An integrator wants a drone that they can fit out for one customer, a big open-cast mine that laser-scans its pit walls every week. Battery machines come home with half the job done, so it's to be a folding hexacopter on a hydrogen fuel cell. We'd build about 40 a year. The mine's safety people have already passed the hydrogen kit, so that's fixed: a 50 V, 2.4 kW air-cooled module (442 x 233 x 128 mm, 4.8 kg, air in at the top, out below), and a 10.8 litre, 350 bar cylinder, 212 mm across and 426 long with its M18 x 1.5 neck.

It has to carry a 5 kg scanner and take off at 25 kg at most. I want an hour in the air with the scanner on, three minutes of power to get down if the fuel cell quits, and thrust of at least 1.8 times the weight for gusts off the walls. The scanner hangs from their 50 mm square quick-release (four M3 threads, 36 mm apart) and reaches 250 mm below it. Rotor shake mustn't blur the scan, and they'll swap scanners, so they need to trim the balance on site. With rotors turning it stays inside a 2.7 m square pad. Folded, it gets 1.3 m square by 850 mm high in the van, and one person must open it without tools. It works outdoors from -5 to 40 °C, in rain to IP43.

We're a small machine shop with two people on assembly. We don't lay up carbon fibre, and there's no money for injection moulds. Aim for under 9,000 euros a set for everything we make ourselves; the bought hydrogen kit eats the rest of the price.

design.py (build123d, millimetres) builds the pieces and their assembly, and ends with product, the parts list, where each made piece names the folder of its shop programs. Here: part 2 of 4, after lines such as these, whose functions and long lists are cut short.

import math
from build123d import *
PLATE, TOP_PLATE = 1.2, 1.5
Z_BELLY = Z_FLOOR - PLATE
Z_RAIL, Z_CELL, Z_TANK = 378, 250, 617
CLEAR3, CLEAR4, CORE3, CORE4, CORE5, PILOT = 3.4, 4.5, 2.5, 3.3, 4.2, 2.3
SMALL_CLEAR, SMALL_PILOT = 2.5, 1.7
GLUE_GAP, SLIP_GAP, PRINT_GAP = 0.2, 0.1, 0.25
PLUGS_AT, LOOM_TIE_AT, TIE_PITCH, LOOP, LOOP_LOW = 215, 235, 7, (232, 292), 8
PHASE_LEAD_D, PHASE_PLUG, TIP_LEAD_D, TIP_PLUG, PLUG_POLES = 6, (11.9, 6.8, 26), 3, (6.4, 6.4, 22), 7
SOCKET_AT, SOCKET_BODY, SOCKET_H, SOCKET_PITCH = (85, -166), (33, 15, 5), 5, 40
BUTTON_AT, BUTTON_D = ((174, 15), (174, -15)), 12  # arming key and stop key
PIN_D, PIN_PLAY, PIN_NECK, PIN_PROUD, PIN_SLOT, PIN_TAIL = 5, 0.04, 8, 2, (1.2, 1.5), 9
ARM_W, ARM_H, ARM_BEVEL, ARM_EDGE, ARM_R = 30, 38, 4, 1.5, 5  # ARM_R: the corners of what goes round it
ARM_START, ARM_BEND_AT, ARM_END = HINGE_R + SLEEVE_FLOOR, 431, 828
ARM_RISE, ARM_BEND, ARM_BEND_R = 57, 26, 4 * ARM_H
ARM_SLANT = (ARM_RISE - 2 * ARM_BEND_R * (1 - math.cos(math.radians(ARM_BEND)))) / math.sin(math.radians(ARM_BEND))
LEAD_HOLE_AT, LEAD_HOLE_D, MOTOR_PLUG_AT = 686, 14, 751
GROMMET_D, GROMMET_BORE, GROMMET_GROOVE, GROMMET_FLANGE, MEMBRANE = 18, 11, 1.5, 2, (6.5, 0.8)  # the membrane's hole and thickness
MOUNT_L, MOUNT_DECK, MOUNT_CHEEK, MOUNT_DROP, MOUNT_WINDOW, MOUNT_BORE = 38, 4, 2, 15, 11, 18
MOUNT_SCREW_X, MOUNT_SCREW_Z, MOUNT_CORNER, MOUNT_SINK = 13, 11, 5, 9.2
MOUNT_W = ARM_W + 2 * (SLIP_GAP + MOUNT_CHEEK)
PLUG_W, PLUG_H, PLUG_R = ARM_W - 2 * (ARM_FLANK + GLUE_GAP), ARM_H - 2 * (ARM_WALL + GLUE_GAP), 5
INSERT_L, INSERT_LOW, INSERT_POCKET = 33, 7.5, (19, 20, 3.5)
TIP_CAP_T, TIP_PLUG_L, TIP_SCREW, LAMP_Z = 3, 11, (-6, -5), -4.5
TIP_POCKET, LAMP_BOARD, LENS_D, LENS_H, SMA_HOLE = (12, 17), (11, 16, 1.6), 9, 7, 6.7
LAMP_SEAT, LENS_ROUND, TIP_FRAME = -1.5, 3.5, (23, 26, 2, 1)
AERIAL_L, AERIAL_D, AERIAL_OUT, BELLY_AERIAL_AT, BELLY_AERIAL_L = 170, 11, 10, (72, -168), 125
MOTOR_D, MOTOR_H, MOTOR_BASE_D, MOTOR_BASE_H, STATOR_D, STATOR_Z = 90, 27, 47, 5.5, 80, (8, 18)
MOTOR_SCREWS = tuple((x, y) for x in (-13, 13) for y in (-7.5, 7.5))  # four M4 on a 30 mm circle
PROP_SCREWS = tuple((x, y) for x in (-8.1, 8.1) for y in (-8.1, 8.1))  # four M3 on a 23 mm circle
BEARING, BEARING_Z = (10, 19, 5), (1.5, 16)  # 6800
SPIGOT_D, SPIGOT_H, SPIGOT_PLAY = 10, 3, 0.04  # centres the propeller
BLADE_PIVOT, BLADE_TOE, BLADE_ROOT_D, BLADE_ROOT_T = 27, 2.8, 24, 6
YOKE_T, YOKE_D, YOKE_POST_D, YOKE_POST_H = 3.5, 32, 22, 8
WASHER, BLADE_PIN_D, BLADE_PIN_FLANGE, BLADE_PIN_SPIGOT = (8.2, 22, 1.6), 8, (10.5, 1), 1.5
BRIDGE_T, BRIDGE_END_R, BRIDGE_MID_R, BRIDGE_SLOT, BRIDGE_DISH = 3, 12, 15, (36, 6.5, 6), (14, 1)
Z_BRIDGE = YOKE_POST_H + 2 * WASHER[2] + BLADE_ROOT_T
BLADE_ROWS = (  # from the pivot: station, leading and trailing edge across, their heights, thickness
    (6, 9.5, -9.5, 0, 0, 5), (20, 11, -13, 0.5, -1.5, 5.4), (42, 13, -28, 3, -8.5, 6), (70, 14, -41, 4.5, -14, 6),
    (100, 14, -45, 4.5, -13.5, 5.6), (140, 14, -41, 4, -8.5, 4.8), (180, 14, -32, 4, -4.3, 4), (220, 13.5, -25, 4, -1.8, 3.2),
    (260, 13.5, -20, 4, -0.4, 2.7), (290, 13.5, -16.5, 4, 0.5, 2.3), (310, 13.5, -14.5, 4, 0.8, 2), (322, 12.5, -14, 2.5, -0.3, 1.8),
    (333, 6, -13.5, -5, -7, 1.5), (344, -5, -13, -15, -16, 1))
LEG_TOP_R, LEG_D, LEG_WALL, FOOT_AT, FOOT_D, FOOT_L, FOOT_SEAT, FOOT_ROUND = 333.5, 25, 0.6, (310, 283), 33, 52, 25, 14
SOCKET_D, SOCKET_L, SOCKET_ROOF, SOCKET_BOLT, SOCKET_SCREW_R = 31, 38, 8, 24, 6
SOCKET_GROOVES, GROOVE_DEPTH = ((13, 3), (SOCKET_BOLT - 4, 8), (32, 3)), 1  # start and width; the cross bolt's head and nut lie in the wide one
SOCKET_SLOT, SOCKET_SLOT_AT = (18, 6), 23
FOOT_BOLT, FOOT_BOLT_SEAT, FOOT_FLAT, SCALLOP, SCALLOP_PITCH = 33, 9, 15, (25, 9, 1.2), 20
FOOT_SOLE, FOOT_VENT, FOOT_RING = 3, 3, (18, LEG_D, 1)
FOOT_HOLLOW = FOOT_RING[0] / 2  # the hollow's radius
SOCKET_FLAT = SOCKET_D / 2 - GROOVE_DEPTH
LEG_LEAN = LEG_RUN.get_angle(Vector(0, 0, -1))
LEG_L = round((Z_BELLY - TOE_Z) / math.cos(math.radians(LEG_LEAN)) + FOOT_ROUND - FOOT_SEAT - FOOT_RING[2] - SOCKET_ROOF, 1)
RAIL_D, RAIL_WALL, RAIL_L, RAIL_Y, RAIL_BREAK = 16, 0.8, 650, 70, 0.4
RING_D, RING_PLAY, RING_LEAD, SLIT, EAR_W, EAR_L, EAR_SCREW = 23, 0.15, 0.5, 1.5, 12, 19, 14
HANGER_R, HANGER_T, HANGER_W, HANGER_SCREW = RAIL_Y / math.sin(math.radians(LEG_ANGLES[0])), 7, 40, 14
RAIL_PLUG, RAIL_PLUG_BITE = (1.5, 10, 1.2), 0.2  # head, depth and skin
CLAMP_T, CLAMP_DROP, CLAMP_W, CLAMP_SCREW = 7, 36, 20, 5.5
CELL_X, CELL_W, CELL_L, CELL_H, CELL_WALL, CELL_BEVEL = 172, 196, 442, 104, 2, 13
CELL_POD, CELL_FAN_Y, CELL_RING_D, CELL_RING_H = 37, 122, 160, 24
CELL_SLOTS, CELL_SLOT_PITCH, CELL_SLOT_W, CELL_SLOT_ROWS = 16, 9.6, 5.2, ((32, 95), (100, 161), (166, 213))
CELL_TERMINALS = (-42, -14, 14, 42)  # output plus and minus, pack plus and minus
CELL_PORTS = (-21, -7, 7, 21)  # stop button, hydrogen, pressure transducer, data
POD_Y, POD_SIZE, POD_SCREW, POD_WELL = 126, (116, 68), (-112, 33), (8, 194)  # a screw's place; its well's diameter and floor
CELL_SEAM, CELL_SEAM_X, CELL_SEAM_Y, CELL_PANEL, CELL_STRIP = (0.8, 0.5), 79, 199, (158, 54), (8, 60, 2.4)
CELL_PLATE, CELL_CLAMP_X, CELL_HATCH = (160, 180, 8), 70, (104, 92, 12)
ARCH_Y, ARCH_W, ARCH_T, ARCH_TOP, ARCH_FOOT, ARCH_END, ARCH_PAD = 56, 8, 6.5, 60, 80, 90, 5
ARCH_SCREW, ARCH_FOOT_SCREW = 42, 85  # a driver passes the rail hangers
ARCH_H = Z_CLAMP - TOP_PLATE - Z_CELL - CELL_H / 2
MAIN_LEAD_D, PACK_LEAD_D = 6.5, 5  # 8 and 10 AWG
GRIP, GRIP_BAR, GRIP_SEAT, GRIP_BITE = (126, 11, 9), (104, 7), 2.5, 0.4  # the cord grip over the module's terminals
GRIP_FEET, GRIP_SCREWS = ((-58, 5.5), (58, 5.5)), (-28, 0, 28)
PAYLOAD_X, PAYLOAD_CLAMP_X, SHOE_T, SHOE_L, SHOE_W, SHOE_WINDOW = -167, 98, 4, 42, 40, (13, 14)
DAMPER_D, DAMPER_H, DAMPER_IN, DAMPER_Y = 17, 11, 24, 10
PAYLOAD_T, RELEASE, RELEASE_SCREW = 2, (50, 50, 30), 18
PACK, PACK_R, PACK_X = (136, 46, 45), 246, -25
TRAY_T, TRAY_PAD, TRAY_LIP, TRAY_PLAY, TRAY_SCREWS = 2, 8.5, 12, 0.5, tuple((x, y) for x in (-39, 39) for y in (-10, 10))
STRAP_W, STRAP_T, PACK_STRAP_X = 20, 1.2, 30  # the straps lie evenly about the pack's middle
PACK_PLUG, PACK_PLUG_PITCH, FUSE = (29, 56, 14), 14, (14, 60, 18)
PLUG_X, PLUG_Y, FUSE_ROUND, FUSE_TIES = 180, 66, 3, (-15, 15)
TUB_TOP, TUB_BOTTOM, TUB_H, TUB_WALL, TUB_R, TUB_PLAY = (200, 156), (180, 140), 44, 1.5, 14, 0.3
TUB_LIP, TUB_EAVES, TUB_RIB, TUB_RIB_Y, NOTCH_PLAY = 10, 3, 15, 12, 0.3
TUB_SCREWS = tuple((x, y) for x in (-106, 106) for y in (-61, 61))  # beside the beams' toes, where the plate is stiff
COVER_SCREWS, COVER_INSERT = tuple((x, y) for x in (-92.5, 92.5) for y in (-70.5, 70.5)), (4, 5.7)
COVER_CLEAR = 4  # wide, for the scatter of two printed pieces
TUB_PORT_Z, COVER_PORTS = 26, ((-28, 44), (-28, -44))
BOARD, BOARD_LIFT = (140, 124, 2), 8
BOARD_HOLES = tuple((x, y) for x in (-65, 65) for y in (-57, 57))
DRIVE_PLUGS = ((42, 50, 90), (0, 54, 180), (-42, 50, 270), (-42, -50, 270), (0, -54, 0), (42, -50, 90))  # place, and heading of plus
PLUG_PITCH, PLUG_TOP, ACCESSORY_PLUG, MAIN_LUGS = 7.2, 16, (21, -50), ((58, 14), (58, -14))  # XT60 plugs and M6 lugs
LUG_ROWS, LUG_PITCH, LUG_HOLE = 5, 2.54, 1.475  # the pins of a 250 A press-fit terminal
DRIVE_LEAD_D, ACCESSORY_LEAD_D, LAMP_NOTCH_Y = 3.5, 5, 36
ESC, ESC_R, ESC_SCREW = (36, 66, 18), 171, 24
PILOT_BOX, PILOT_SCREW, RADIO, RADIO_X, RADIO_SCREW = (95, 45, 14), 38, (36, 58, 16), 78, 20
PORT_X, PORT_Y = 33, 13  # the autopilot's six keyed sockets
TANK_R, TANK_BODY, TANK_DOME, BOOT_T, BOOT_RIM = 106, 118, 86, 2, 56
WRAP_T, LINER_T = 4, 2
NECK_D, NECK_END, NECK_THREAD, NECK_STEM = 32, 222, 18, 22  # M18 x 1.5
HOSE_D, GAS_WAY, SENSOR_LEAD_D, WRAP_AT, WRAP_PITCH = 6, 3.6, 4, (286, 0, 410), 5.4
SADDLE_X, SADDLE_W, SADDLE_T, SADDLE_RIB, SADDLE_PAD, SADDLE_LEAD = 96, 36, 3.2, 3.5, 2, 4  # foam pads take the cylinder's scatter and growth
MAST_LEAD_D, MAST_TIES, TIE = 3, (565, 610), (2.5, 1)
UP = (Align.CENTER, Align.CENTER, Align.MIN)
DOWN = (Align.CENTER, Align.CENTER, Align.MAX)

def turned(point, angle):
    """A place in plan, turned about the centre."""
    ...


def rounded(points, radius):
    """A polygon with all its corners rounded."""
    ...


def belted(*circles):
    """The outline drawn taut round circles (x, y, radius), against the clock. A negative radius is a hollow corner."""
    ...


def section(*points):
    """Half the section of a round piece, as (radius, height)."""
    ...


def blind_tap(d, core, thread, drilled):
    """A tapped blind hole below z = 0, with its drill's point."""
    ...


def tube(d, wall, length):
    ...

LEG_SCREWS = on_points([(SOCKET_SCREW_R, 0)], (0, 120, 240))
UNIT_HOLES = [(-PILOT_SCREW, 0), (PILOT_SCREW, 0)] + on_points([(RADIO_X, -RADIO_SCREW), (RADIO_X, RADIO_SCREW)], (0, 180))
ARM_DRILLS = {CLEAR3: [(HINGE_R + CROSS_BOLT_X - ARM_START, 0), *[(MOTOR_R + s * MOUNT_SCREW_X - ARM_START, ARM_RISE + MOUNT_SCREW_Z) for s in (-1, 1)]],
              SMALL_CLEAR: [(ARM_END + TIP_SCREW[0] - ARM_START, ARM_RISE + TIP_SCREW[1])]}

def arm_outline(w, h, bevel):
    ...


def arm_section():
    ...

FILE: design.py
def make_arm():
    profile = arm_section()
    with BuildPart() as arm:
        with BuildLine(Plane.XZ) as path:
            root = Line((0, 0), (ARM_BEND_AT - ARM_START, 0))
            rising = JernArc(root @ 1, root % 1, ARM_BEND_R, ARM_BEND)
            slant = Line(rising @ 1, rising @ 1 + (rising % 1) * ARM_SLANT)
            levelling = JernArc(slant @ 1, slant % 1, ARM_BEND_R, -ARM_BEND)
            Line(levelling @ 1, (ARM_END - ARM_START, ARM_RISE))
        with BuildSketch(Plane.YZ):
            add(profile)
        sweep(path=path.line)
        with BuildSketch(Plane.XZ):
            for d, places in ARM_DRILLS.items():
                with Locations(*places):
                    Circle(d / 2)
        extrude(amount=ARM_W, both=True, mode=Mode.SUBTRACT)
        with Locations((LEAD_HOLE_AT - ARM_START, 0, ARM_RISE)):
            Cylinder(LEAD_HOLE_D / 2, ARM_H, align=UP, mode=Mode.SUBTRACT)
    return arm.part


def make_grommet():
    """The wall's outer face lies on z = 0. The pierced membrane closes round the leads."""
    r, bore, neck, under = GROMMET_D / 2, GROMMET_BORE / 2, LEAD_HOLE_D / 2, -GROMMET_GROOVE - GROMMET_FLANGE
    with BuildPart() as grommet:
        revolve(section((bore, GROMMET_FLANGE), (r, GROMMET_FLANGE), (r, 0), (neck, 0), (neck, -GROMMET_GROOVE), (r, -GROMMET_GROOVE), (r, under), (bore, under)))
        ends = grommet.edges().filter_by(GeomType.CIRCLE).group_by(Axis.Z)
        fillet(ends[0] + ends[-1], 0.8)
        with Locations((0, 0, -GROMMET_GROOVE / 2)):
            Cylinder(neck, MEMBRANE[1])
        Hole(MEMBRANE[0] / 2)
    return grommet.part


def inline_plug(width, height, length, lead):
    """A latched pair along x, slim enough for the hinge's bushes and the arm's lead hole; a lead ends in each half."""
    with BuildPart() as plug:
        with BuildSketch(Plane.YZ):
            RectangleRounded(width, height, 3)
        extrude(amount=length / 2, both=True)
        with Locations(*[Plane.YZ.offset(s * length / 2) for s in (1, -1)]):
            Cylinder(lead / 2, length - 2 * PLUG_POLES, mode=Mode.SUBTRACT)
    return plug.part


def make_phase_plug():
    return inline_plug(*PHASE_PLUG, PHASE_LEAD_D)


def make_tip_plug():
    return inline_plug(*TIP_PLUG, TIP_LEAD_D)


def make_tip_insert():
    """Bonded in the tube's upper half; takes the motor mount's screws."""
    with BuildPart() as insert:
        with BuildSketch(Plane.YZ):
            RectangleRounded(PLUG_W, PLUG_H, PLUG_R)
        extrude(amount=INSERT_L / 2, both=True)
        split(bisect_by=Plane.XY.offset(INSERT_LOW))
        with BuildSketch():
            RectangleRounded(*INSERT_POCKET)
        extrude(amount=PLUG_H, mode=Mode.SUBTRACT)
        with BuildSketch(Plane.XZ):
            with Locations((-MOUNT_SCREW_X, MOUNT_SCREW_Z), (MOUNT_SCREW_X, MOUNT_SCREW_Z)):
                Circle(1.5)
        extrude(amount=PLUG_W, both=True, mode=Mode.SUBTRACT)
    return insert.part


def make_motor_mount():
    """A saddle; z = 0 lies on the tube."""
    screw_z = MOUNT_SCREW_Z - ARM_H / 2
    side = belted((MOUNT_L / 2, MOUNT_DECK, 0), (-MOUNT_L / 2, MOUNT_DECK, 0),
                  *[(s * (MOUNT_L / 2 - MOUNT_CORNER), MOUNT_CORNER - MOUNT_DROP, MOUNT_CORNER) for s in (-1, 1)])
    with BuildPart() as mount:
        extrude(Plane.XZ * side, amount=MOUNT_W / 2, both=True)
        Box(MOUNT_L, MOUNT_W - 2 * MOUNT_CHEEK, MOUNT_DROP, align=DOWN, mode=Mode.SUBTRACT)
        with BuildSketch(Plane.XZ):
            with Locations((0, -MOUNT_DROP / 2)):
                Circle(MOUNT_WINDOW / 2)
            with Locations((-MOUNT_SCREW_X, screw_z), (MOUNT_SCREW_X, screw_z)):
                Circle(CLEAR3 / 2)
        extrude(amount=MOUNT_W, both=True, mode=Mode.SUBTRACT)
        Hole(MOUNT_BORE / 2)
        with Locations(*MOTOR_SCREWS):
            Hole(CLEAR4 / 2)
            Cone(MOUNT_SINK / 2, 1, MOUNT_SINK / 2 - 1, align=UP, mode=Mode.SUBTRACT)
    return mount.part


def tip_cap(hole):
    """The tube's end lies on x = 0; the plug goes in under the tip insert."""
    with BuildPart() as cap:
        with BuildSketch(Plane.YZ):
            with Locations((0, MOUNT_DECK / 2)):
                add(arm_outline(ARM_W + 1, ARM_H + MOUNT_DECK - 0.6, ARM_BEVEL))
        extrude(amount=TIP_CAP_T)
        chamfer(cap.faces().sort_by(Axis.X)[-1].edges(), 0.8)
        with BuildSketch(Plane.YZ):
            RectangleRounded(PLUG_W - 0.3, PLUG_H - 0.3, PLUG_R)
            with Locations((0, INSERT_LOW - 0.3)):
                Rectangle(ARM_W, ARM_H, align=(Align.CENTER, Align.MIN), mode=Mode.SUBTRACT)
        extrude(amount=-TIP_PLUG_L)
        with BuildSketch(Plane.YZ.offset(LAMP_SEAT)):
            with Locations((0, LAMP_Z)):
                Rectangle(*TIP_POCKET)
        extrude(amount=-TIP_PLUG_L, mode=Mode.SUBTRACT)
        with Locations(Plane.YZ * Pos(0, LAMP_Z)):
            Cylinder(hole / 2, 4 * TIP_CAP_T, mode=Mode.SUBTRACT)
        with Locations(Plane.XZ * Pos(*TIP_SCREW)):
            Cylinder(SMALL_PILOT / 2, ARM_W, mode=Mode.SUBTRACT)
    return cap.part


def make_lamp_cap():
    blank = tip_cap(LENS_D + 2 * GLUE_GAP)
    with BuildPart() as cap:
        add(blank)
        with BuildSketch(Plane.YZ.offset(TIP_CAP_T)):  # rings round the lens
            with Locations((0, LAMP_Z)):
                for r in (21, 18, 15, 12, 9, 6.5):
                    Circle(r + 0.6)
                    Circle(r - 0.6, mode=Mode.SUBTRACT)
            with Locations((0, MOUNT_DECK / 2)):
                add(arm_outline(ARM_W - 3, ARM_H, ARM_BEVEL - 1), mode=Mode.INTERSECT)
        extrude(amount=-0.8, mode=Mode.SUBTRACT)
        with BuildSketch(Plane.YZ.offset(LAMP_SEAT)):  # room for the lamp board's parts
            with Locations((0, LAMP_Z)):
                Rectangle(LAMP_BOARD[0] - 2, LAMP_BOARD[1] - 2)
        extrude(amount=1.6, mode=Mode.SUBTRACT)
    return cap.part


def make_aerial_cap():
    blank, (w, h, groove, depth) = tip_cap(SMA_HOLE), TIP_FRAME
    with BuildPart() as cap:
        add(blank)
        with BuildSketch(Plane.YZ.offset(TIP_CAP_T)):  # a sunk frame round the socket
            with Locations((0, LAMP_Z / 2)):
                RectangleRounded(w, h, groove)
                Rectangle(w - 2 * groove, h - 2 * groove, mode=Mode.SUBTRACT)
        extrude(amount=-depth, mode=Mode.SUBTRACT)
    return cap.part


def make_lens():
    dome = belted((0, 0, 0), (LENS_D / 2, 0, 0), (LENS_D / 2 - LENS_ROUND, LENS_H - LENS_ROUND, LENS_ROUND), (0, LENS_H, 0))
    with BuildPart() as lens:
        revolve(Plane.XZ * dome)
    return lens.part


def make_lamp_board():
    with BuildPart() as board:
        Box(*LAMP_BOARD, align=UP)
    return board.part


def make_aerial_socket():
    """SMA bulkhead socket, bonded in its cap; the cap's face lies on z = 0."""
    with BuildPart() as socket:
        with BuildSketch():
            RegularPolygon(4, 6, major_radius=False)
        extrude(amount=1.5)
        with Locations((0, 0, 1.5)):
            Cylinder(3.15, TIP_CAP_T - LAMP_SEAT + 5, align=DOWN)
    return socket.part


def rod(length):
    r = AERIAL_D / 2
    return section((0, 0), (r - 1, 0), (r, -0.15 * length), (r, -0.5 * length), (3, -0.8 * length), (2.5, 1 - length), (1.5, -length), (0, -length))


def make_aerial():
    """Right-angle rod on a friction swivel about x."""
    with BuildPart() as aerial:
        revolve(rod(AERIAL_L))
        with Locations(Plane.YZ.offset(TIP_CAP_T + 1.5 - AERIAL_OUT)):
            Cylinder(5, AERIAL_OUT + 1, align=UP)
    return aerial.part


def make_aerial_nut():
    with BuildPart() as nut:
        with BuildSketch():
            RegularPolygon(4, 6, major_radius=False)
            Circle(3.15, mode=Mode.SUBTRACT)
        extrude(amount=2)
    return nut.part


def make_belly_aerial():
    with BuildPart() as aerial:
        revolve(rod(BELLY_AERIAL_L))
        Cylinder(3.15, 8, align=UP)
    return aerial.part


# ---------------------------------------------------------------- motor and propeller

def make_motor_base():
    bore, top = BEARING[1] / 2, BEARING_Z[1] + BEARING[2]
    with BuildPart() as base:
        revolve(section((bore, 0), (MOTOR_BASE_D / 2, 0), (MOTOR_BASE_D / 2, MOTOR_BASE_H), (12, MOTOR_BASE_H), (12, top), (bore, top), (bore, BEARING_Z[1]),
                        (bore - 1, BEARING_Z[1]), (bore - 1, BEARING_Z[0] + BEARING[2]), (bore, BEARING_Z[0] + BEARING[2])))
        with BuildSketch(Plane.XY.offset(STATOR_Z[0] + 2)):  # the stator's carrier
            Circle(26)
            Circle(24, mode=Mode.SUBTRACT)
            with PolarLocations(18, 6):
                Rectangle(14, 3)
        extrude(amount=6)
        with Locations(*MOTOR_SCREWS):
            Cylinder(2, MOTOR_BASE_H, align=UP, mode=Mode.SUBTRACT)
    return base.part


def make_motor_stator():
    with BuildPart() as stator:
        with BuildSketch(Plane.XY.offset(STATOR_Z[0])):
            Circle(29)
            with PolarLocations(34, 36):
                Rectangle(11, 2.2)
            with PolarLocations(STATOR_D / 2 - 0.6, 36):
                Rectangle(1, 5.4)
            Circle(26, mode=Mode.SUBTRACT)
        extrude(amount=STATOR_Z[1] - STATOR_Z[0])
    return stator.part


def make_motor_winding():
    with BuildPart() as winding:
        with Locations((0, 0, sum(STATOR_Z) / 2)):
            with PolarLocations(34, 36):
                Box(9, 4.2, STATOR_Z[1] - STATOR_Z[0] + 3)
                Box(10, 2.3, STATOR_Z[1] - STATOR_Z[0] + 0.1, mode=Mode.SUBTRACT)
        revolve(section((30, 6), (32, 6), (32, 7), (30, 7)))  # the phase links
    return winding.part


def make_motor_bell():
    r, shaft, top = MOTOR_D / 2, BEARING[0] / 2, BEARING_Z[1] + BEARING[2]
    with BuildPart() as bell:
        revolve(section((0, 0.4), (shaft + 1.2, 0.4), (shaft + 1.2, BEARING_Z[0]), (shaft, BEARING_Z[0]), (shaft, top), (shaft + 1.2, top), (shaft + 1.2, 22),
                        (16, 22), (16, 23.5), (r - 3, 20.5), (r - 1.5, 19.5), (r - 1.5, 6), (r, 6), (r, 21), (r - 2.5, 22.5), (16, 26), (15, MOTOR_H), (0, MOTOR_H)))
        with Locations((0, 0, MOTOR_H)):
            Cylinder((SPIGOT_D - SPIGOT_PLAY) / 2, SPIGOT_H, align=UP)
        chamfer(bell.edges().sort_by(Axis.Z)[-1], 0.5)
        with BuildSketch(Plane.XY.offset(20)):  # windows between eight spokes
            Circle(r - 5)
            Circle(17, mode=Mode.SUBTRACT)
            with PolarLocations(28, 8, 22.5):
                Rectangle(30, 3.5, mode=Mode.SUBTRACT)
        extrude(amount=MOTOR_H, mode=Mode.SUBTRACT)
        with Locations((0, 0, 19)):  # vents round the rim
            with PolarLocations(r, 24):
                Box(5, 7, 1.6, mode=Mode.SUBTRACT)
        with Locations(*[(x, y, MOTOR_H) for x, y in PROP_SCREWS]):
            Cylinder(1.5, 6, align=DOWN, mode=Mode.SUBTRACT)
    return bell.part


def make_motor_magnets():
    with BuildPart() as magnets:
        with BuildSketch(Plane.XY.offset(STATOR_Z[0])):
            Circle(MOTOR_D / 2 - 1.5)
            Circle(STATOR_D / 2 + 0.4, mode=Mode.SUBTRACT)
            with PolarLocations(STATOR_D / 2 + 0.6, 42):
                Rectangle(4.5, 1, mode=Mode.SUBTRACT)
        extrude(amount=STATOR_Z[1] - STATOR_Z[0])
    return magnets.part


def make_bearing_outer():
    return tube(BEARING[1], 3, BEARING[2])


def make_bearing_inner():
    return tube(12.9, (12.9 - BEARING[0]) / 2, BEARING[2])


def make_prop_yoke():
    post = YOKE_POST_D / 2
    with BuildPart() as yoke:
        extrude(belted((0, -BLADE_PIVOT, post), (0, 0, YOKE_D / 2), (0, BLADE_PIVOT, post), (0, 0, YOKE_D / 2)), amount=YOKE_T)
        with Locations((0, BLADE_PIVOT), (0, -BLADE_PIVOT)):
            Cylinder(post, YOKE_POST_H, align=UP)
            Hole(BLADE_PIN_D / 2)
        with Locations(*PROP_SCREWS):
            Hole(CLEAR3 / 2)
        Hole(SPIGOT_D / 2)
    return yoke.part


def make_prop_bridge():
    with BuildPart() as bridge:
        extrude(belted((0, -BLADE_PIVOT - 3, BRIDGE_END_R), (0, 0, BRIDGE_MID_R), (0, BLADE_PIVOT + 3, BRIDGE_END_R), (0, 0, BRIDGE_MID_R)), amount=BRIDGE_T)
        with BuildSketch():
            with Locations((BRIDGE_SLOT[2], 0), (-BRIDGE_SLOT[2], 0)):
                SlotOverall(*BRIDGE_SLOT[:2], rotation=90)
        extrude(amount=BRIDGE_T, mode=Mode.SUBTRACT)
        with Locations((0, BLADE_PIVOT), (0, -BLADE_PIVOT)):
            Hole(BLADE_PIN_D / 2)
            with Locations((0, 0, BRIDGE_T)):
                Cylinder(BRIDGE_DISH[0] / 2, BRIDGE_DISH[1], align=DOWN, mode=Mode.SUBTRACT)
    return bridge.part


BLADE_PIN_L, BLADE_PIN_TAP = Z_BRIDGE + BLADE_PIN_SPIGOT, 10  # the pin ends short of the disc spring, so that it presses the root
BLADE_PIN_HOLLOW = (6, 7)  # within the post


def make_blade_pin():
    """Goes up through the yoke's post, and is bonded there; its flange's top lies on z = 0."""
    r, flange = (BLADE_PIN_D - PIN_PLAY) / 2, BLADE_PIN_FLANGE[0] / 2
    with BuildPart() as pin:
        revolve(section((0, -BLADE_PIN_FLANGE[1]), (flange, -BLADE_PIN_FLANGE[1]), (flange, 0), (r, 0), (r, BLADE_PIN_L - 0.3), (r - 0.3, BLADE_PIN_L), (0, BLADE_PIN_L)))
        Hole(CORE5 / 2)
        with Locations((0, 0, BLADE_PIN_L)):
            Cylinder(2.5, BLADE_PIN_TAP, align=DOWN, mode=Mode.SUBTRACT)
        with Locations((0, 0, -BLADE_PIN_FLANGE[1])):
            Cylinder(BLADE_PIN_HOLLOW[0] / 2, BLADE_PIN_HOLLOW[1], align=UP, mode=Mode.SUBTRACT)
    return pin.part


def make_blade_washer():
    return tube(WASHER[1], (WASHER[1] - WASHER[0]) / 2, WASHER[2])


def aerofoil(x, lead, trail, lead_z, trail_z, thick, hand):
    """A cambered section, drawn from its trailing edge over the nose and back."""
    chord = ((1, 0.06), (0.75, 0.3), (0.5, 0.46), (0.28, 0.5), (0.1, 0.38), (0.02, 0.19))
    camber = 0.03 * (lead - trail) * min(x / 70, 1)
    point = lambda f, h: (x, hand * (lead + f * (trail - lead)), lead_z + f * (trail_z - lead_z) + 4 * camber * f * (1 - f) + h * thick)
    points = [point(f, h) for f, h in chord] + [point(0, 0)] + [point(f, -h) for f, h in chord[::-1]]
    steps = [0, 2.5, 5, 7.2, 9, 10, 10.5, 11, 12, 13.8, 16, 18.5, 21]
    return Wire([Edge.make_spline(points, parameters=steps), Edge.make_line(points[-1], points[0])])


def blade(hand):
    """Along +x from its pivot; hand 1 leads with +y and turns against the clock."""
    wing = Solid.make_loft([aerofoil(*row, hand) for row in BLADE_ROWS])
    with BuildPart() as piece:
        add(wing)
        Cylinder(BLADE_ROOT_D / 2, BLADE_ROOT_T)
        Cylinder(BLADE_PIN_D / 2, 2 * BLADE_ROOT_T, mode=Mode.SUBTRACT)
    return piece.part


def make_blade_ccw():
    return blade(1)


def make_blade_cw():
    return blade(-1)


# ---------------------------------------------------------------- legs and rails

SOCKET_TOP = Plane(Rot(0, LEG_LEAN, 0))  # the face on the lower plate; the leg runs down -z
SOCKET_RISE = SOCKET_D / 2 * math.tan(math.radians(LEG_LEAN))


def make_leg_socket():
    r = SOCKET_D / 2
    grooves = [p for z, w in SOCKET_GROOVES for p in ((r, -z), (SOCKET_FLAT, -z), (SOCKET_FLAT, -z - w), (r, -z - w))]
    with BuildPart() as socket:
        revolve(section((0, 2 * SOCKET_RISE), (r, 2 * SOCKET_RISE), *grooves, (r, 0.5 - SOCKET_L), (r - 0.5, -SOCKET_L), (LEG_D / 2 + 0.6, -SOCKET_L),
                        (LEG_D / 2 + SLIP_GAP, 0.5 - SOCKET_L), (LEG_D / 2 + SLIP_GAP, -SOCKET_ROOF), (0, -SOCKET_ROOF)))
        split(bisect_by=SOCKET_TOP, keep=Keep.BOTTOM)
        with Locations(*[SOCKET_TOP * Pos(*p) for p in LEG_SCREWS]):
            Cylinder(2, SOCKET_ROOF + 3, align=DOWN, mode=Mode.SUBTRACT)
        with Locations(Plane.XZ * Pos(0, -SOCKET_BOLT)):
            Cylinder(CLEAR3 / 2, 2 * SOCKET_D, mode=Mode.SUBTRACT)
        with BuildSketch(Plane.YZ):
            with Locations((0, -SOCKET_SLOT_AT)):
                SlotOverall(*SOCKET_SLOT, rotation=90)
        extrude(amount=SOCKET_D, both=True, mode=Mode.SUBTRACT)
    return socket.part


LEG_BOLTS = (FOOT_BOLT - FOOT_SEAT - FOOT_RING[2], LEG_L - SOCKET_BOLT + SOCKET_ROOF)


def make_leg():
    with BuildPart() as leg:
        with BuildSketch():
            Circle(LEG_D / 2)
            Circle(LEG_D / 2 - LEG_WALL, mode=Mode.SUBTRACT)
        extrude(amount=LEG_L)
        with Locations(*[Plane.XZ * Pos(0, z) for z in LEG_BOLTS]):
            Cylinder(CLEAR3 / 2, 2 * LEG_D, mode=Mode.SUBTRACT)
    return leg.part


def foot_room():
    """The leg's seat with its lead-in, the toe's hollow and its vent."""
    bore = LEG_D / 2 + SLIP_GAP
    with BuildPart() as room:
        revolve(section((0, 0), (FOOT_VENT / 2, 0), (FOOT_VENT / 2, FOOT_SOLE + FOOT_HOLLOW), (FOOT_HOLLOW, FOOT_SOLE + FOOT_HOLLOW), (FOOT_HOLLOW, FOOT_SEAT),
                        (bore, FOOT_SEAT), (bore, FOOT_L - 1), (bore + 0.6, FOOT_L), (0, FOOT_L)))
        with Locations((0, 0, FOOT_SOLE + FOOT_HOLLOW)):
            Sphere(FOOT_HOLLOW, arc_size2=0, align=DOWN)
    return room.part


def make_foot():
    r, room = FOOT_D / 2, foot_room()
    with BuildPart() as scallops:  # for the fingers
        with BuildSketch(Plane.YZ):
            with Locations(*[(0, FOOT_BOLT + s * SCALLOP_PITCH / 2) for s in (1, -1)]):
                Ellipse(SCALLOP[0] / 2, SCALLOP[1] / 2)
        extrude(amount=FOOT_D, both=True)
        Cylinder(r - SCALLOP[2], FOOT_L, align=UP, mode=Mode.SUBTRACT)
    with BuildPart() as foot:
        Cylinder(r, FOOT_L, align=UP)
        fillet(foot.edges().sort_by(Axis.Z)[0], FOOT_ROUND)
        chamfer(foot.edges().sort_by(Axis.Z)[-1], 1)
        add(room, mode=Mode.SUBTRACT)
        add(scallops.part, mode=Mode.SUBTRACT)
        with Locations(*[Plane.XZ * Pos(0, FOOT_BOLT, s * (FOOT_FLAT + 2)) for s in (1, -1)]):  # seats for the bolt and its nut
            Cylinder(FOOT_BOLT_SEAT / 2, 4, mode=Mode.SUBTRACT)
        with Locations(Plane.XZ * Pos(0, FOOT_BOLT)):
            Cylinder(CLEAR3 / 2, 2 * FOOT_D, mode=Mode.SUBTRACT)
    return foot.part


def make_foot_ring():
    return tube(FOOT_RING[1], (FOOT_RING[1] - FOOT_RING[0]) / 2, FOOT_RING[2])


def make_rail():
    """The chamfers lead it through its clamps."""
    with BuildPart() as rail:
        Cylinder(RAIL_D / 2, RAIL_L, align=UP)
        chamfer(rail.edges().filter_by(GeomType.CIRCLE), RAIL_BREAK)
        Hole(RAIL_D / 2 - RAIL_WALL)
    return rail.part


def make_rail_plug():
    """Ribbed, for a 16 x 0.8 tube; the rail's end lies on z = 0."""
    (head, depth, skin), bore = RAIL_PLUG, RAIL_D / 2 - RAIL_WALL
    with BuildPart() as plug:
        Cylinder(RAIL_D / 2 - RAIL_BREAK, head, align=UP)
        fillet(plug.edges().sort_by(Axis.Z)[-1], 1)
        Cylinder(bore - skin, depth, align=DOWN)
        with Locations(*[(0, 0, -depth * k / 4) for k in (1, 2, 3)]):
            Cylinder(bore + RAIL_PLUG_BITE, 0.9)
        Cylinder(bore - 2 * skin, depth, align=DOWN, mode=Mode.SUBTRACT)
    return plug.part


def slit_ring(outline, thickness, cut_outs, foot, screws, screw_depth):
    """A clamp round a rail along z. Its ears point to -y; M3 holes go into the face at y = foot."""
    tapped, bore = blind_tap(3, CORE3, screw_depth, screw_depth + 1.5), (RAIL_D + RING_PLAY) / 2
    with BuildPart() as ring:
        with BuildSketch():
            add(outline)
            for cut_out in cut_outs:
                add(cut_out, mode=Mode.SUBTRACT)
            Circle(bore, mode=Mode.SUBTRACT)
            Rectangle(SLIT, EAR_L + 1, align=(Align.CENTER, Align.MAX), mode=Mode.SUBTRACT)
        extrude(amount=thickness / 2, both=True)
        with Locations(*[Rot(turn, 0, 0) * Pos(0, 0, thickness / 2) for turn in (0, 180)]):  # lead-ins
            Cone(bore - RING_LEAD, bore + RING_LEAD, 2 * RING_LEAD, align=DOWN, mode=Mode.SUBTRACT)
        with Locations(Plane.YZ * Pos(-EAR_SCREW, 0)):
            Cylinder(CLEAR3 / 2, EAR_W, align=UP, mode=Mode.SUBTRACT)
            Cylinder(1.5, EAR_W, align=DOWN, mode=Mode.SUBTRACT)
        with Locations(*[Location((x, foot, 0), (-90, 0, 0)) for x in screws]):
            add(tapped, mode=Mode.SUBTRACT)
    return ring.part

def ring_outline(*upper):
    """The ring with its ears, and the circles of the right half of what stands on it."""
    right = [(EAR_W / 2 - 1, 1 - EAR_L, 1), (EAR_W / 2 + 3.2, -11.5, -3.2), (0, 0, RING_D / 2), *upper]
    return belted(*right, *[(-x, y, r) for x, y, r in right[::-1]])


HANGER_H, RING_TAP, CLAMP_TAP = Z_BELLY - Z_RAIL, 7.6, 9.5
HANGER_SCREWS, CLAMP_SCREWS = (-HANGER_SCREW, 0, HANGER_SCREW), (-CLAMP_SCREW, CLAMP_SCREW)


def make_hanger():
    outline = ring_outline((RING_D / 2 + 6.5, 19, -10), (HANGER_W / 2 - 4, HANGER_H - 12, 4), (HANGER_W / 2 - 1, HANGER_H - 1, 1))
    window = belted((0, 17, 3.2), (12, HANGER_H - 13.5, 3.2), (-12, HANGER_H - 13.5, 3.2))
    return slit_ring(outline, HANGER_T, [window], HANGER_H, HANGER_SCREWS, RING_TAP)


def make_rail_clamp():
    outline = ring_outline((RING_D / 2 + 1.5, 16, -6), (CLAMP_W / 2 - 3, CLAMP_DROP - 10, 3), (CLAMP_W / 2 - 1, CLAMP_DROP - 1, 1))
    return slit_ring(outline, CLAMP_T, [], CLAMP_DROP, CLAMP_SCREWS, CLAMP_TAP)


# ---------------------------------------------------------------- power module

CELL_CLAMP_HOLES = [(x, y + s * CLAMP_SCREW) for x in (CELL_CLAMP_X, -CELL_CLAMP_X) for y in (RAIL_Y, -RAIL_Y) for s in (-1, 1)]
ARCH_HOLES = [(x, y) for y in (ARCH_Y, -ARCH_Y) for x in (ARCH_SCREW, -ARCH_SCREW)]
CELL_HOLES = [(x, y) for y in (ARCH_Y, -ARCH_Y) for x in (ARCH_FOOT_SCREW, -ARCH_FOOT_SCREW)]
MODULE_DRILLS = {CLEAR3: CELL_CLAMP_HOLES + list(GRIP_FEET), CLEAR4: ARCH_HOLES}


def make_module_plate():
    with BuildPart() as plate:
        with BuildSketch():
            RectangleRounded(*CELL_PLATE)
            RectangleRounded(*CELL_HATCH, mode=Mode.SUBTRACT)
            with GridLocations(26, 2 * RAIL_Y + 16, 3, 2):
                SlotOverall(20, 9, mode=Mode.SUBTRACT)
            for d, places in MODULE_DRILLS.items():
                with Locations(*places):
                    Circle(d / 2, mode=Mode.SUBTRACT)
        extrude(amount=TOP_PLATE)
    return plate.part


def make_module_arch():
    """Drawn lying flat: its feet stand on y = 0."""
    right = [(ARCH_FOOT - 8, 0, 0), (ARCH_END, 0, 0), (ARCH_END, ARCH_PAD, 0), (ARCH_FOOT + 1.5, ARCH_PAD + 3.2, -3.2), (ARCH_TOP - 2, ARCH_H - 2, 2)]
    under = (ARCH_TOP - 8, ARCH_H - ARCH_T - 3.2, -3.2)
    mirrored = lambda circles: [(-x, y, r) for x, y, r in circles[::-1]]
    with BuildPart() as arch:
        extrude(belted(*right, *mirrored(right), *mirrored([under]), under), amount=ARCH_W / 2, both=True)
        with Locations(*[Plane.XZ * Pos(s * ARCH_SCREW, 0) for s in (1, -1)]):
            Cylinder(2, 3 * ARCH_H, mode=Mode.SUBTRACT)
        with Locations(*[Plane.XZ * Pos(s * ARCH_FOOT_SCREW, 0) for s in (1, -1)]):
            Cylinder(CLEAR3 / 2, 3 * ARCH_H, mode=Mode.SUBTRACT)
    return arch.part


def grip_half(length, depth, side):
    """Half of the cord grip, on one side of y = 0, with a groove that bites each heavy lead."""
    with BuildPart() as half:
        with BuildSketch():
            with Locations((0, side * depth / 2)):
                RectangleRounded(length, depth, 1.5)
            for x, d in zip(CELL_TERMINALS, (MAIN_LEAD_D, MAIN_LEAD_D, PACK_LEAD_D, PACK_LEAD_D)):
                with Locations((x, 0)):
                    Circle((d - GRIP_BITE) / 2, mode=Mode.SUBTRACT)
        extrude(amount=GRIP[2])
    return half.part


def make_cord_grip():
    blank = grip_half(*GRIP[:2], 1)
    with BuildPart() as grip:
        add(blank)
        with Locations(*GRIP_FEET):
            Cylinder(PILOT / 2, GRIP[2], align=UP, mode=Mode.SUBTRACT)
        with Locations(*[Plane.XZ * Pos(x, GRIP[2] / 2) for x in GRIP_SCREWS]):
            Cylinder(PILOT / 2, GRIP[1], align=DOWN, mode=Mode.SUBTRACT)
    return grip.part


def make_cord_grip_bar():
    blank = grip_half(*GRIP_BAR, -1)
    with BuildPart() as bar:
        add(blank)
        with Locations(*[Plane.XZ.offset(GRIP_BAR[1]) * Pos(x, GRIP[2] / 2) for x in GRIP_SCREWS]):
            CounterBoreHole(CLEAR3 / 2, 3.1, GRIP_BAR[1] - GRIP_SEAT)
    return bar.part


def bevelled(w, h, cut_w, cut_h):
    half = [(w / 2 - cut_w, -h / 2, 0), (w / 2, cut_h - h / 2, 0), (w / 2, h / 2 - cut_h, 0), (w / 2 - cut_w, h / 2, 0)]
    return belted(*half, *[(-x, -y, r) for x, y, r in half])


def module_body(inset):
    w, length, h = CELL_W - 2 * inset, CELL_L - 2 * inset, CELL_H - 2 * inset
    with BuildPart() as body:
        extrude(Plane.XZ * bevelled(w, h, CELL_BEVEL - 6, CELL_BEVEL), amount=length / 2, both=True)
        extrude(Plane.YZ * bevelled(length, h, CELL_BEVEL, 22), amount=w / 2, both=True, mode=Mode.INTERSECT)
        extrude(bevelled(w, length, 9, 20), amount=h / 2, both=True, mode=Mode.INTERSECT)
        for s in (1, -1):  # two pods for the electronics' fans
            for x, y, size in ((12 - CELL_W / 2, 136, (160, 96)), (inset - CELL_W / 2 - CELL_POD, POD_Y, POD_SIZE)):
                with BuildSketch(Plane.YZ.offset(x)):
                    with Locations((s * y, 0)):
                        Rectangle(size[0] - 3 * inset, size[1] - 3 * inset)
            loft()
    return body.part


def module_vents():
    """Inlet slots on top, gills along the bevels, and the pods' grilles."""
    slots = [at * SlotOverall(far - near, CELL_SLOT_W, rotation=90) for near, far in CELL_SLOT_ROWS
             for at in GridLocations(CELL_SLOT_PITCH, near + far, CELL_SLOTS, 2)]
    slots += [at * Rectangle(6, 9) for at in GridLocations(2 * ARCH_FOOT_SCREW, 370, 2, 2)]
    slots += [Pos(-CELL_W / 2 - 18, y) * at * RegularPolygon(2.6, 6) for y in (-POD_Y, POD_Y) for at in HexLocations(4, 3, 10)]
    gills = [at * Rectangle(3.5, 9, rotation=30) for at in GridLocations(11, CELL_H - CELL_BEVEL - 1, 35, 2)]
    grille = Sketch() + [Circle(r) - Circle(r - 3.5) for r in (26, 20, 14, 8)] - [Rectangle(60, 2.5, rotation=a) for a in (45, 135)]
    grilles = [Pos(y, 0) * f for y in (-POD_Y, POD_Y) for f in grille.faces()]
    grilles += [Pos(y, 0) * at * RegularPolygon(2.6, 6) for y in (-195, 195) for at in HexLocations(4, 2, 6)]
    return ([extrude(Pos(0, 0, CELL_H / 2 - 24) * s, amount=30) for s in slots]
            + [extrude(Plane.YZ.offset(CELL_W / 2 - 10) * g, amount=12) for g in gills]
            + [extrude(Plane.YZ.offset(-CELL_W / 2 - 5) * g, amount=CELL_POD, dir=(-1, 0, 0)) for g in grilles])


def module_seams():
    """Where the two end caps and the two flanks meet the middle of the case."""
    core = module_body(CELL_SEAM[1])
    with BuildPart() as seams:
        with GridLocations(1, 2 * CELL_SEAM_Y, 1, 2):
            Box(2 * CELL_W, CELL_SEAM[0], 2 * CELL_H)
        with GridLocations(2 * CELL_SEAM_X, 1, 2, 1):
            Box(CELL_SEAM[0], 2 * CELL_L, 2 * CELL_H)
        add(core, mode=Mode.SUBTRACT)
    return seams.part


def make_module_shell():
    outer, room, vents, top, seams = module_body(0), module_body(CELL_WALL), module_vents(), CELL_H / 2, module_seams()
    wells = [Plane((POD_SCREW[0], s * POD_WELL[1], up * POD_SCREW[1]), z_dir=(0, s, 0)) for s in (1, -1) for up in (1, -1)]
    with BuildPart() as bosses:  # the pods' screws lie in wells
        with Locations(*[well.offset(-CELL_WALL) for well in wells]):
            Cylinder(POD_WELL[0] / 2 + CELL_WALL, CELL_POD, align=UP)
        add(outer, mode=Mode.INTERSECT)
    with BuildPart() as shell:
        add(outer)
        add(seams, mode=Mode.SUBTRACT)
        with Locations((0, CELL_FAN_Y, 4 - top), (0, -CELL_FAN_Y, 4 - top)):
            Cylinder(CELL_RING_D / 2, CELL_RING_H + 4, align=DOWN)
            Cylinder(CELL_RING_D / 2 - CELL_WALL, CELL_RING_H + 4, align=DOWN, mode=Mode.SUBTRACT)
        for y in (CELL_FAN_Y, -CELL_FAN_Y):  # the windows of the guards' catches
            with Locations((0, y, 4 - top - CELL_RING_H)):
                with PolarLocations(CELL_RING_D / 2, 6, 30):
                    Box(2, 9, 3, mode=Mode.SUBTRACT)
        add(room, mode=Mode.SUBTRACT)
        add(bosses.part)
        with Locations(*wells):
            Cylinder(POD_WELL[0] / 2, CELL_POD, align=UP, mode=Mode.SUBTRACT)
            Cylinder(POD_WELL[0] / 3, CELL_WALL, align=UP)
        with Locations(*[(x, y, top) for x, y in CELL_HOLES]):
            Cylinder(4, 10, align=DOWN)
            Cylinder(1.5, 8, align=DOWN, mode=Mode.SUBTRACT)
        with Locations(*[(x, 0, top) for x in CELL_TERMINALS]):
            Cylinder(6, 8, align=UP)
        with Locations(*[Plane.YZ.offset(CELL_W / 2) * Pos(y, 0) for y in CELL_PORTS]):
            Cylinder(5, 6, align=UP)
        with Locations(Plane.YZ.offset(CELL_W / 2) * Pos(CELL_PORTS[1], 0)):
            Cylinder(GAS_WAY / 2, 12, mode=Mode.SUBTRACT)
        add(vents, mode=Mode.SUBTRACT)
    return shell.part


def make_module_panel():
    """A sunk pane in its frame, between two bevelled strips."""
    (w, h), strip = CELL_PANEL, CELL_STRIP
    with BuildPart() as panel:
        with BuildSketch():
            RectangleRounded(w + 4, h + 4, 3)
        extrude(amount=1.6)
        with BuildSketch(Plane.XY.offset(0.8)):
            RectangleRounded(w - 2, h - 2, 3)
        extrude(amount=1, mode=Mode.SUBTRACT)
        with GridLocations(w + strip[0] + 2, 1, 2, 1):
            Box(*strip, align=UP)
        chamfer(panel.edges().group_by(Axis.Z)[-1].filter_by(Axis.X), 0.7)
    return panel.part


def make_module_stack():
    """Air-cooled stack between its end plates; the air runs down through it."""
    with BuildPart() as stack:
        Box(CELL_W - 2 * CELL_WALL, 150, 50)
        with GridLocations(5, 1, 31, 1):
            Box(1.6, 134, 50, mode=Mode.SUBTRACT)
    return stack.part


def make_module_fan():
    r = CELL_RING_D / 2 - CELL_WALL
    with BuildPart() as fan:
        Cylinder(24, 20, align=UP)
        with PolarLocations(48, 7):
            with Locations(Location((0, 0, 12), (25, 0, 0))):
                Box(54, 26, 1.5)
        with BuildSketch():  # guard
            for ring in (r, r - 18, r - 36):
                Circle(ring)
                Circle(ring - 2.5, mode=Mode.SUBTRACT)
            for spoke in (45, 135):
                Rectangle(2 * r - 2, 3, rotation=spoke)
        extrude(amount=2.5)
    return fan.part


def make_module_controller():
    """The hybrid converter's board, with the inlet and purge valves."""
    with BuildPart() as controller:
        Box(CELL_W - 2 * CELL_WALL, 64, 2, align=UP)
        with GridLocations(36, 1, 3, 1):
            Box(26, 40, 22, align=UP)
        with GridLocations(150, 28, 2, 2):
            Cylinder(9, 36, align=UP)
    return controller.part


# ---------------------------------------------------------------- payload mount

DAMPERS = [(s * (PAYLOAD_CLAMP_X - DAMPER_IN), y + t * DAMPER_Y) for s in (1, -1) for y in (RAIL_Y, -RAIL_Y) for t in (-1, 1)]
RELEASE_HOLES = [(x, y) for x in (-RELEASE_SCREW, RELEASE_SCREW) for y in (-RELEASE_SCREW, RELEASE_SCREW)]
SHOE_CLAMP_HOLES = [(0, -CLAMP_SCREW), (0, CLAMP_SCREW)]
SHOE_DAMPER_HOLES = [(DAMPER_IN, -DAMPER_Y), (DAMPER_IN, DAMPER_Y)]


def make_damper_shoe():
    half = SHOE_W / 2
    with BuildPart() as shoe:
        extrude(belted((-3, -7, 4), (SHOE_L - 17, 10 - half, 10), (SHOE_L - 17, half - 10, 10), (-3, 7, 4)), amount=SHOE_T)
        with Locations(*SHOE_CLAMP_HOLES):
            Hole(CLEAR3 / 2)
        with Locations(*SHOE_DAMPER_HOLES):
            Hole(1.5)
        with Locations((SHOE_WINDOW[0], 0)):  # lightening
            Hole(SHOE_WINDOW[1] / 2)
    return shoe.part


def make_damper():
    """Silicone damper: an M3 stud below, an M3 hole above."""
    with BuildPart() as damper:
        Cylinder(DAMPER_D / 2, DAMPER_H, align=UP)
        fillet(damper.edges().filter_by(GeomType.CIRCLE), 4.5)
        Cylinder(1.5, SHOE_T, align=DOWN)
        with Locations((0, 0, DAMPER_H)):
            Cylinder(1.5, 6, align=DOWN, mode=Mode.SUBTRACT)
    return damper.part


def make_payload_plate():
    x = PAYLOAD_CLAMP_X - DAMPER_IN
    half = [(0, -RAIL_Y - 32, -50), (x, -RAIL_Y - DAMPER_Y, 8), (x, DAMPER_Y - RAIL_Y, 8), (x + 14, 0, -30), (x, RAIL_Y - DAMPER_Y, 8), (x, RAIL_Y + DAMPER_Y, 8)]
    cut_outs = [rounded([(a * p, b * q) for p, q in ((30, 28), (46, 24), (62, 58), (42, 50))], 3) for a in (1, -1) for b in (1, -1)]
    outline = belted(*half, *[(-p, -q, r) for p, q, r in half])
    with BuildPart() as plate:
        with BuildSketch():
            add(outline)
            add(cut_outs, mode=Mode.SUBTRACT)
            with Locations((0, 37), (0, -37)):
                SlotOverall(36, 11, mode=Mode.SUBTRACT)
            Circle(14, mode=Mode.SUBTRACT)
            with Locations(*DAMPERS, *RELEASE_HOLES):
                Circle(CLEAR3 / 2, mode=Mode.SUBTRACT)
        extrude(amount=PAYLOAD_T)
    return plate.part


def make_quick_release():
    with BuildPart() as release:
        Box(*RELEASE, align=DOWN)
        fillet(release.edges().filter_by(Axis.Z), 4)
        with Locations((0, 0, -RELEASE[2])):
            Cylinder(18, 14, align=UP, mode=Mode.SUBTRACT)
        with Locations(Plane.XZ.offset(RELEASE[1] / 2) * Pos(0, -14)):
            Cylinder(4, 5, align=UP)
        with Locations(*RELEASE_HOLES):
            Cylinder(1.5, 8, align=DOWN, mode=Mode.SUBTRACT)
    return release.part


# ---------------------------------------------------------------- packs and electronics

def make_pack_tray():
    """A pocket round the pack's top, whose middle is the origin; the end walls stop it lengthwise."""
    length, width = PACK[0] + 2 * TRAY_PLAY, PACK[1] + 2 * TRAY_PLAY
    with BuildPart() as tray:
        with BuildSketch(Plane.XY.offset(TRAY_T)):
            RectangleRounded(length + 2 * TRAY_T, width + 2 * TRAY_T, TRAY_T + 1)
        extrude(amount=-TRAY_T - TRAY_LIP)
        Box(length, width, TRAY_LIP, align=DOWN, mode=Mode.SUBTRACT)
        with BuildSketch():  # lightening
            with Locations((PACK_STRAP_X / 6, 0)):
                RectangleRounded(24, PACK[1] - 14, 4)
            with Locations((-PACK[0] / 2 + 14, 0)):
                RectangleRounded(16, PACK[1] - 14, 4)
        extrude(amount=TRAY_T, mode=Mode.SUBTRACT)
        with Locations(*[(x - PACK_X, y) for x, y in TRAY_SCREWS]):
            Cylinder(4, TRAY_T + TRAY_PAD, align=UP)
            with Locations((0, 0, TRAY_T + TRAY_PAD)):  # blind, so that no screw can reach the pack
                Cylinder(PILOT / 2, TRAY_T + TRAY_PAD - 1.3, align=DOWN, mode=Mode.SUBTRACT)
        with GridLocations(2 * PACK_STRAP_X, PACK[1] + 10, 2, 2):  # ways for the straps
            Box(STRAP_W + 2, 10, 3 * TRAY_LIP, mode=Mode.SUBTRACT)
    return tray.part


def make_pack():
    with BuildPart() as pack:
        Box(*PACK, align=DOWN)
        fillet(pack.edges(), 2)
    return pack.part


def make_pack_strap():
    height = PACK[2] + TRAY_T
    with BuildPart() as strap:
        with BuildSketch(Plane.XZ):
            with Locations((0, TRAY_T - height / 2)):
                RectangleRounded(PACK[1] + 2 * STRAP_T, height + 2 * STRAP_T, STRAP_T + 0.5)
                Rectangle(PACK[1], height, mode=Mode.SUBTRACT)
        extrude(amount=STRAP_W / 2, both=True)
    return strap.part


def make_pack_plug():
    """A mated QS8-S pair along y; each lead is drawn on through its contact."""
    with BuildPart() as plug:
        with BuildSketch(Plane.XZ):
            RectangleRounded(PACK_PLUG[0], PACK_PLUG[2], 2)
            with GridLocations(PACK_PLUG_PITCH, 1, 2, 1):
                Circle(PACK_LEAD_D / 2, mode=Mode.SUBTRACT)
        extrude(amount=PACK_PLUG[1] / 2, both=True)
    return plug.part


def make_pack_fuse():
    """In its sleeve, along y, with a lug at each end."""
    with BuildPart() as fuse:
        with BuildSketch(Plane.XZ):
            RectangleRounded(FUSE[0], FUSE[2], FUSE_ROUND)
        extrude(amount=FUSE[1] / 2, both=True)
    return fuse.part


def plate_tie(d):
    """Round a lead that lies on z = 0 along x, and through two holes of the lower plate."""
    r, leg = d / 2, (TIE_PITCH - TIE[1]) / 2
    loop = lambda t: belted((0, r, r + t), (-leg, 0, t), (-leg, -PLATE, t), (leg, -PLATE, t), (leg, 0, t))
    with BuildPart() as band:
        extrude(Plane.YZ * loop(TIE[1]), amount=TIE[0] / 2, both=True)
        with Locations((0, -leg - 2, 2.75)):
            Box(4.5, 4, 4.5)
        extrude(Plane.YZ * loop(0), amount=2 * TIE[0], both=True, mode=Mode.SUBTRACT)
    return band.part


def make_loom_tie():
    return plate_tie(PHASE_LEAD_D)


def make_tip_lead_tie():
    return plate_tie(TIP_LEAD_D)


def make_fuse_tie():
    """Round the fuse, whose middle is the origin, and through two holes of the lower plate."""
    x, z, r = FUSE[0] / 2, FUSE[2] / 2, FUSE_ROUND
    loop = lambda t: belted((r - x, r - z, r + t), (x - r, r - z, r + t), (x, z + PLATE, t), (-x, z + PLATE, t))
    with BuildPart() as band:
        extrude(Plane.XZ * loop(TIE[1]), amount=TIE[0] / 2, both=True)
        with Locations((0, 0, z + PLATE)):
            Box(4.5, 4.5, 4, align=UP)
        extrude(Plane.XZ * loop(0), amount=2 * TIE[0], both=True, mode=Mode.SUBTRACT)
    return band.part


def drive_pins(x, y, heading):
    """Plus and minus of a speed controller's plug on the power board."""
    return [tuple(Vector(x, y) + Vector(turned((s * PLUG_PITCH / 2, 0), heading)))[:2] for s in (1, -1)]


def tub_port(end, y):
    """On the tub's slanted end wall, with z pointing out."""
    draft = (TUB_TOP[0] - TUB_BOTTOM[0]) / 2 / TUB_H
    return Location(Plane((end * (TUB_BOTTOM[0] / 2 + draft * TUB_PORT_Z), y, TUB_PORT_Z - TUB_H), x_dir=(0, 1, 0), z_dir=(end, 0, -draft)))


TUB_PORTS = [*[tub_port(1, y) for _, y in MAIN_LUGS], tub_port(-1, 0)]


def make_tub():
    """z = 0 lies on the lower plate's underside. Each lead that leaves over the lip has a notch of its own size, which the cover closes."""
    top, (end, side) = PLATE + TUB_LIP, [size / 2 for size in TUB_TOP]
    notches = [(Plane.YZ.offset(math.copysign(end, x)), v, DRIVE_LEAD_D) if x else (Plane.XZ.offset(-math.copysign(side, y)), u, DRIVE_LEAD_D)
               for x, y, heading in DRIVE_PLUGS for u, v in drive_pins(x, y, heading)]
    notches += [(Plane.XZ.offset(side), ACCESSORY_PLUG[0], ACCESSORY_LEAD_D), *[(Plane.YZ.offset(end), s * LAMP_NOTCH_Y, TIP_LEAD_D) for s in (1, -1)]]
    with BuildPart() as tub:
        with BuildSketch(Plane.XY.offset(PLATE)):  # ears
            with Locations(*[(x - math.copysign(3, x), y) for x, y in TUB_SCREWS]):
                SlotCenterToCenter(6, 8)
        extrude(amount=TUB_LIP)
        for inset, mode in ((0, Mode.ADD), (TUB_WALL, Mode.SUBTRACT)):
            for z, size in ((inset - TUB_H, [b + (t - b) * inset / TUB_H for t, b in zip(TUB_TOP, TUB_BOTTOM)]), (0, TUB_TOP), (top, TUB_TOP)):
                with BuildSketch(Plane.XY.offset(z)):
                    RectangleRounded(size[0] - 2 * inset, size[1] - 2 * inset, TUB_R - inset)
            loft(ruled=True, mode=mode)
        with Locations(*[(x, y, PLATE) for x, y in TUB_SCREWS]):
            Cylinder(PILOT / 2, TUB_LIP, align=UP, mode=Mode.SUBTRACT)
        with Locations(*[(x, y, top) for x, y in COVER_SCREWS]):
            Cylinder(4.4, TUB_LIP, align=DOWN)
            Cylinder(COVER_INSERT[0] / 2, COVER_INSERT[1] + 2, align=DOWN, mode=Mode.SUBTRACT)
        with Locations(*[(x, y, BOARD_LIFT - TUB_H) for x, y in BOARD_HOLES]):
            Cylinder(3.6, BOARD_LIFT + 1.5, align=DOWN)
            Cylinder(PILOT / 2, BOARD_LIFT, align=DOWN, mode=Mode.SUBTRACT)
        with Locations(*TUB_PORTS):
            Cylinder(LEAD_HOLE_D / 2, 4 * TUB_WALL, mode=Mode.SUBTRACT)
        for wall, at, d in notches:
            with BuildSketch(wall):
                with Locations((at, top)):
                    SlotCenterToCenter(d + NOTCH_PLAY, d + NOTCH_PLAY, rotation=90)
            extrude(amount=2 * TUB_WALL, both=True, mode=Mode.SUBTRACT)
    return tub.part


def make_tub_cover():
    """Carries the autopilot and the radios, and lifts out with them through the deck's hatch; its underside lies on z = 0."""
    reach = TUB_TOP[0] / 2 - TUB_WALL - 1
    rib = belted((-reach, 0, 0), (-reach, -2, 0), (-PILOT_BOX[0] / 2, -TUB_RIB, 0), (PILOT_BOX[0] / 2, -TUB_RIB, 0), (reach, -2, 0), (reach, 0, 0))
    with BuildPart() as cover:
        with BuildSketch():
            RectangleRounded(TUB_TOP[0] + 2 * TUB_EAVES, TUB_TOP[1] + 2 * TUB_EAVES, TUB_R + TUB_EAVES)
        extrude(amount=TUB_WALL)
        for s in (1, -1):
            extrude(Plane.XZ.offset(s * TUB_RIB_Y) * rib, amount=TUB_WALL / 2, both=True)
        with GridLocations(PILOT_BOX[0] - 2 * TUB_WALL, 1, 2, 1):
            Box(TUB_WALL, 2 * TUB_RIB_Y, TUB_RIB / 2, align=DOWN)
        with Locations(*UNIT_HOLES):
            Hole(CLEAR3 / 2)
        with Locations(*COVER_SCREWS):
            Hole(COVER_CLEAR / 2)
        with Locations(*COVER_PORTS):
            Hole(LEAD_HOLE_D / 2)
    return cover.part


def make_power_board():
    with BuildPart() as board:
        with BuildSketch():
            Rectangle(*BOARD[:2])
            with Locations(*BOARD_HOLES):
                Circle(1.6, mode=Mode.SUBTRACT)
            with Locations(*MAIN_LUGS):
                with GridLocations(LUG_PITCH, LUG_PITCH, LUG_ROWS, LUG_ROWS):
                    Circle(LUG_HOLE / 2, mode=Mode.SUBTRACT)
        extrude(amount=BOARD[2])
    return board.part


def cased(size, screws, fins=0):
    """A cased unit that stands on z = 0, with M3 holes in its underside."""
    with BuildPart() as case:
        Box(*size, align=UP)
        fillet(case.edges().filter_by(Axis.Z), 3)
        if fins:
            with Locations((0, 0, size[2])):
                with GridLocations(1, size[1] / (fins + 1.5), 1, fins):
                    Box(size[0], 3, 8, mode=Mode.SUBTRACT)
        with Locations(*screws):
            Cylinder(1.5, 6, align=UP, mode=Mode.SUBTRACT)
    return case.part


def make_speed_controller():
    return cased(ESC, [(0, -ESC_SCREW), (0, ESC_SCREW)], 9)


def make_radio():
    return cased(RADIO, [(0, -RADIO_SCREW), (0, RADIO_SCREW)], 7)


def make_autopilot():
    carrier = cased(PILOT_BOX, [(-PILOT_SCREW, 0), (PILOT_SCREW, 0)])
    with BuildPart() as pilot:
        add(carrier)
        with Locations((0, 0, PILOT_BOX[2])):
            Box(38, 38, 20, align=UP)
            with GridLocations(2 * PORT_X, PORT_Y, 2, 3):
                Box(14, 6, 6, mode=Mode.SUBTRACT)
    return pilot.part


def make_accessory_socket():
    """XT90 panel socket; its ears lie under z = 0."""
    with BuildPart() as socket:
        with BuildSketch():
            RectangleRounded(*SOCKET_BODY)
        extrude(amount=SOCKET_H)
        with BuildSketch():
            SlotOverall(SOCKET_PITCH + 8, SOCKET_BODY[1] + 1)
        extrude(amount=-6)
        with BuildSketch(Plane.XY.offset(SOCKET_H)):
            RectangleRounded(SOCKET_BODY[0] - 7, SOCKET_BODY[1] - 4, 3)
            with GridLocations(11, 1, 2, 1):
                Circle(2.3, mode=Mode.SUBTRACT)
        extrude(amount=-7, mode=Mode.SUBTRACT)
        with GridLocations(SOCKET_PITCH, 1, 2, 1):
            Hole(1.5)
    return socket.part


def make_button():
    with BuildPart() as button:
        revolve(section((0, 1), (4.5, 1), (4.5, 1.5), (6.2, 1.5), (7, 0.7), (7, 0), (BUTTON_D / 2, 0), (BUTTON_D / 2, -12), (5, -12), (5, -18), (0, -18)))
        with Locations((-2.5, 0, -18), (2.5, 0, -18)):
            Box(0.5, 2.2, 5, align=DOWN)
    return button.part


def make_button_nut():
    with BuildPart() as nut:
        with BuildSketch():
            RegularPolygon(7, 6, major_radius=False)
            Circle(BUTTON_D / 2, mode=Mode.SUBTRACT)
        extrude(amount=-3)
    return nut.part


# ---------------------------------------------------------------- cylinder and cradle

def vessel(inset):
    """Half the section of the cylinder, along x."""
    with BuildSketch() as half:
        Rectangle(2 * TANK_BODY, 2 * (TANK_R - inset))
        with Locations((TANK_BODY, 0), (-TANK_BODY, 0)):
            Ellipse(TANK_DOME - inset, TANK_R - inset)
        split(bisect_by=Plane.ZX)
    return half.sketch


def make_cylinder():
    """The carbon winding."""
    outside, inside = vessel(0), vessel(WRAP_T)
    with BuildPart() as cylinder:
        revolve(outside, Axis.X)
        revolve(inside, Axis.X, mode=Mode.SUBTRACT)
        with Locations(Plane.YZ.offset(NECK_END)):
            Cylinder(NECK_D / 2, 40, align=DOWN, mode=Mode.SUBTRACT)
    return cylinder.part


def make_liner():
    outside, inside = vessel(WRAP_T + 0.1), vessel(WRAP_T + LINER_T)
    with BuildPart() as liner:
        revolve(outside, Axis.X)
        with Locations(Plane.YZ.offset(NECK_END)):
            Cylinder(NECK_D / 2, 30, align=DOWN)
            Cylinder(NECK_THREAD / 2, 40, align=DOWN, mode=Mode.SUBTRACT)
        revolve(inside, Axis.X, mode=Mode.SUBTRACT)
    return liner.part


def make_boot():
    """Rubber cap over a dome, with a bumper ring."""
    outside, inside = vessel(-BOOT_T), vessel(-0.1)
    with BuildPart() as boot:
        with BuildSketch():
            add(outside)
            with Locations((TANK_BODY + TANK_DOME - 13, BOOT_RIM + 6)):
                Circle(7)
            add(inside, mode=Mode.SUBTRACT)
            with Locations((TANK_BODY + 2, BOOT_RIM)):
                Rectangle(TANK_R, TANK_R, align=Align.MIN, mode=Mode.INTERSECT)
        revolve(axis=Axis.X)
    return boot.part


REGULATOR_CROSS, REGULATOR_L, OUTLET_L, TRANSDUCER_L = 55, 114, 28, 38


def make_regulator():
    """Along z from the neck: valve body, cross with fill coupling, transducer, outlet and shut-off knob, reducer."""
    with BuildPart() as regulator:
        revolve(section((0, -NECK_STEM), (NECK_THREAD / 2, -NECK_STEM), (NECK_THREAD / 2, 0), (11, 0), (11, 24), (16, 24), (17, 25), (17, 82), (15, 84), (12, 84), (12, 94),
                        (9, 94), (9, 102), (6, 102), (6, REGULATOR_L), (0, REGULATOR_L)))
        with BuildSketch(Plane.XY.offset(1)):
            RegularPolygon(13.5, 6, major_radius=False)
        extrude(amount=19)
        with Locations((0, 0, REGULATOR_CROSS)):
            Box(36, 40, 16)
            with Locations(Plane.XZ):  # fill coupling
                for d, reach in ((15, 30), (20, 62), (14, 74), (10, 86)):
                    Cylinder(d / 2, reach, align=UP)
                for d, reach in ((13, 28), (9, TRANSDUCER_L)):
                    Cylinder(d / 2, reach, align=DOWN)
            with Locations(Plane.YZ):
                Cylinder(5, OUTLET_L, align=UP)
        with Locations(Plane.YZ * Pos(0, REGULATOR_CROSS - 16)):
            Cylinder(5, 28, align=DOWN)
            with Locations((0, 0, -26)):
                Cylinder(9, 8, align=DOWN)
        with Locations((0, 0, -NECK_STEM)):  # the gas way
            Cylinder(2, REGULATOR_CROSS + NECK_STEM + 2, align=UP, mode=Mode.SUBTRACT)
        with Locations(Plane.YZ * Pos(0, REGULATOR_CROSS)):
            Cylinder(GAS_WAY / 2, OUTLET_L, align=UP, mode=Mode.SUBTRACT)
    return regulator.part


SEAT_R, INSERT_D, INSERT_DEPTH = TANK_R + SADDLE_PAD, 8, 12.7
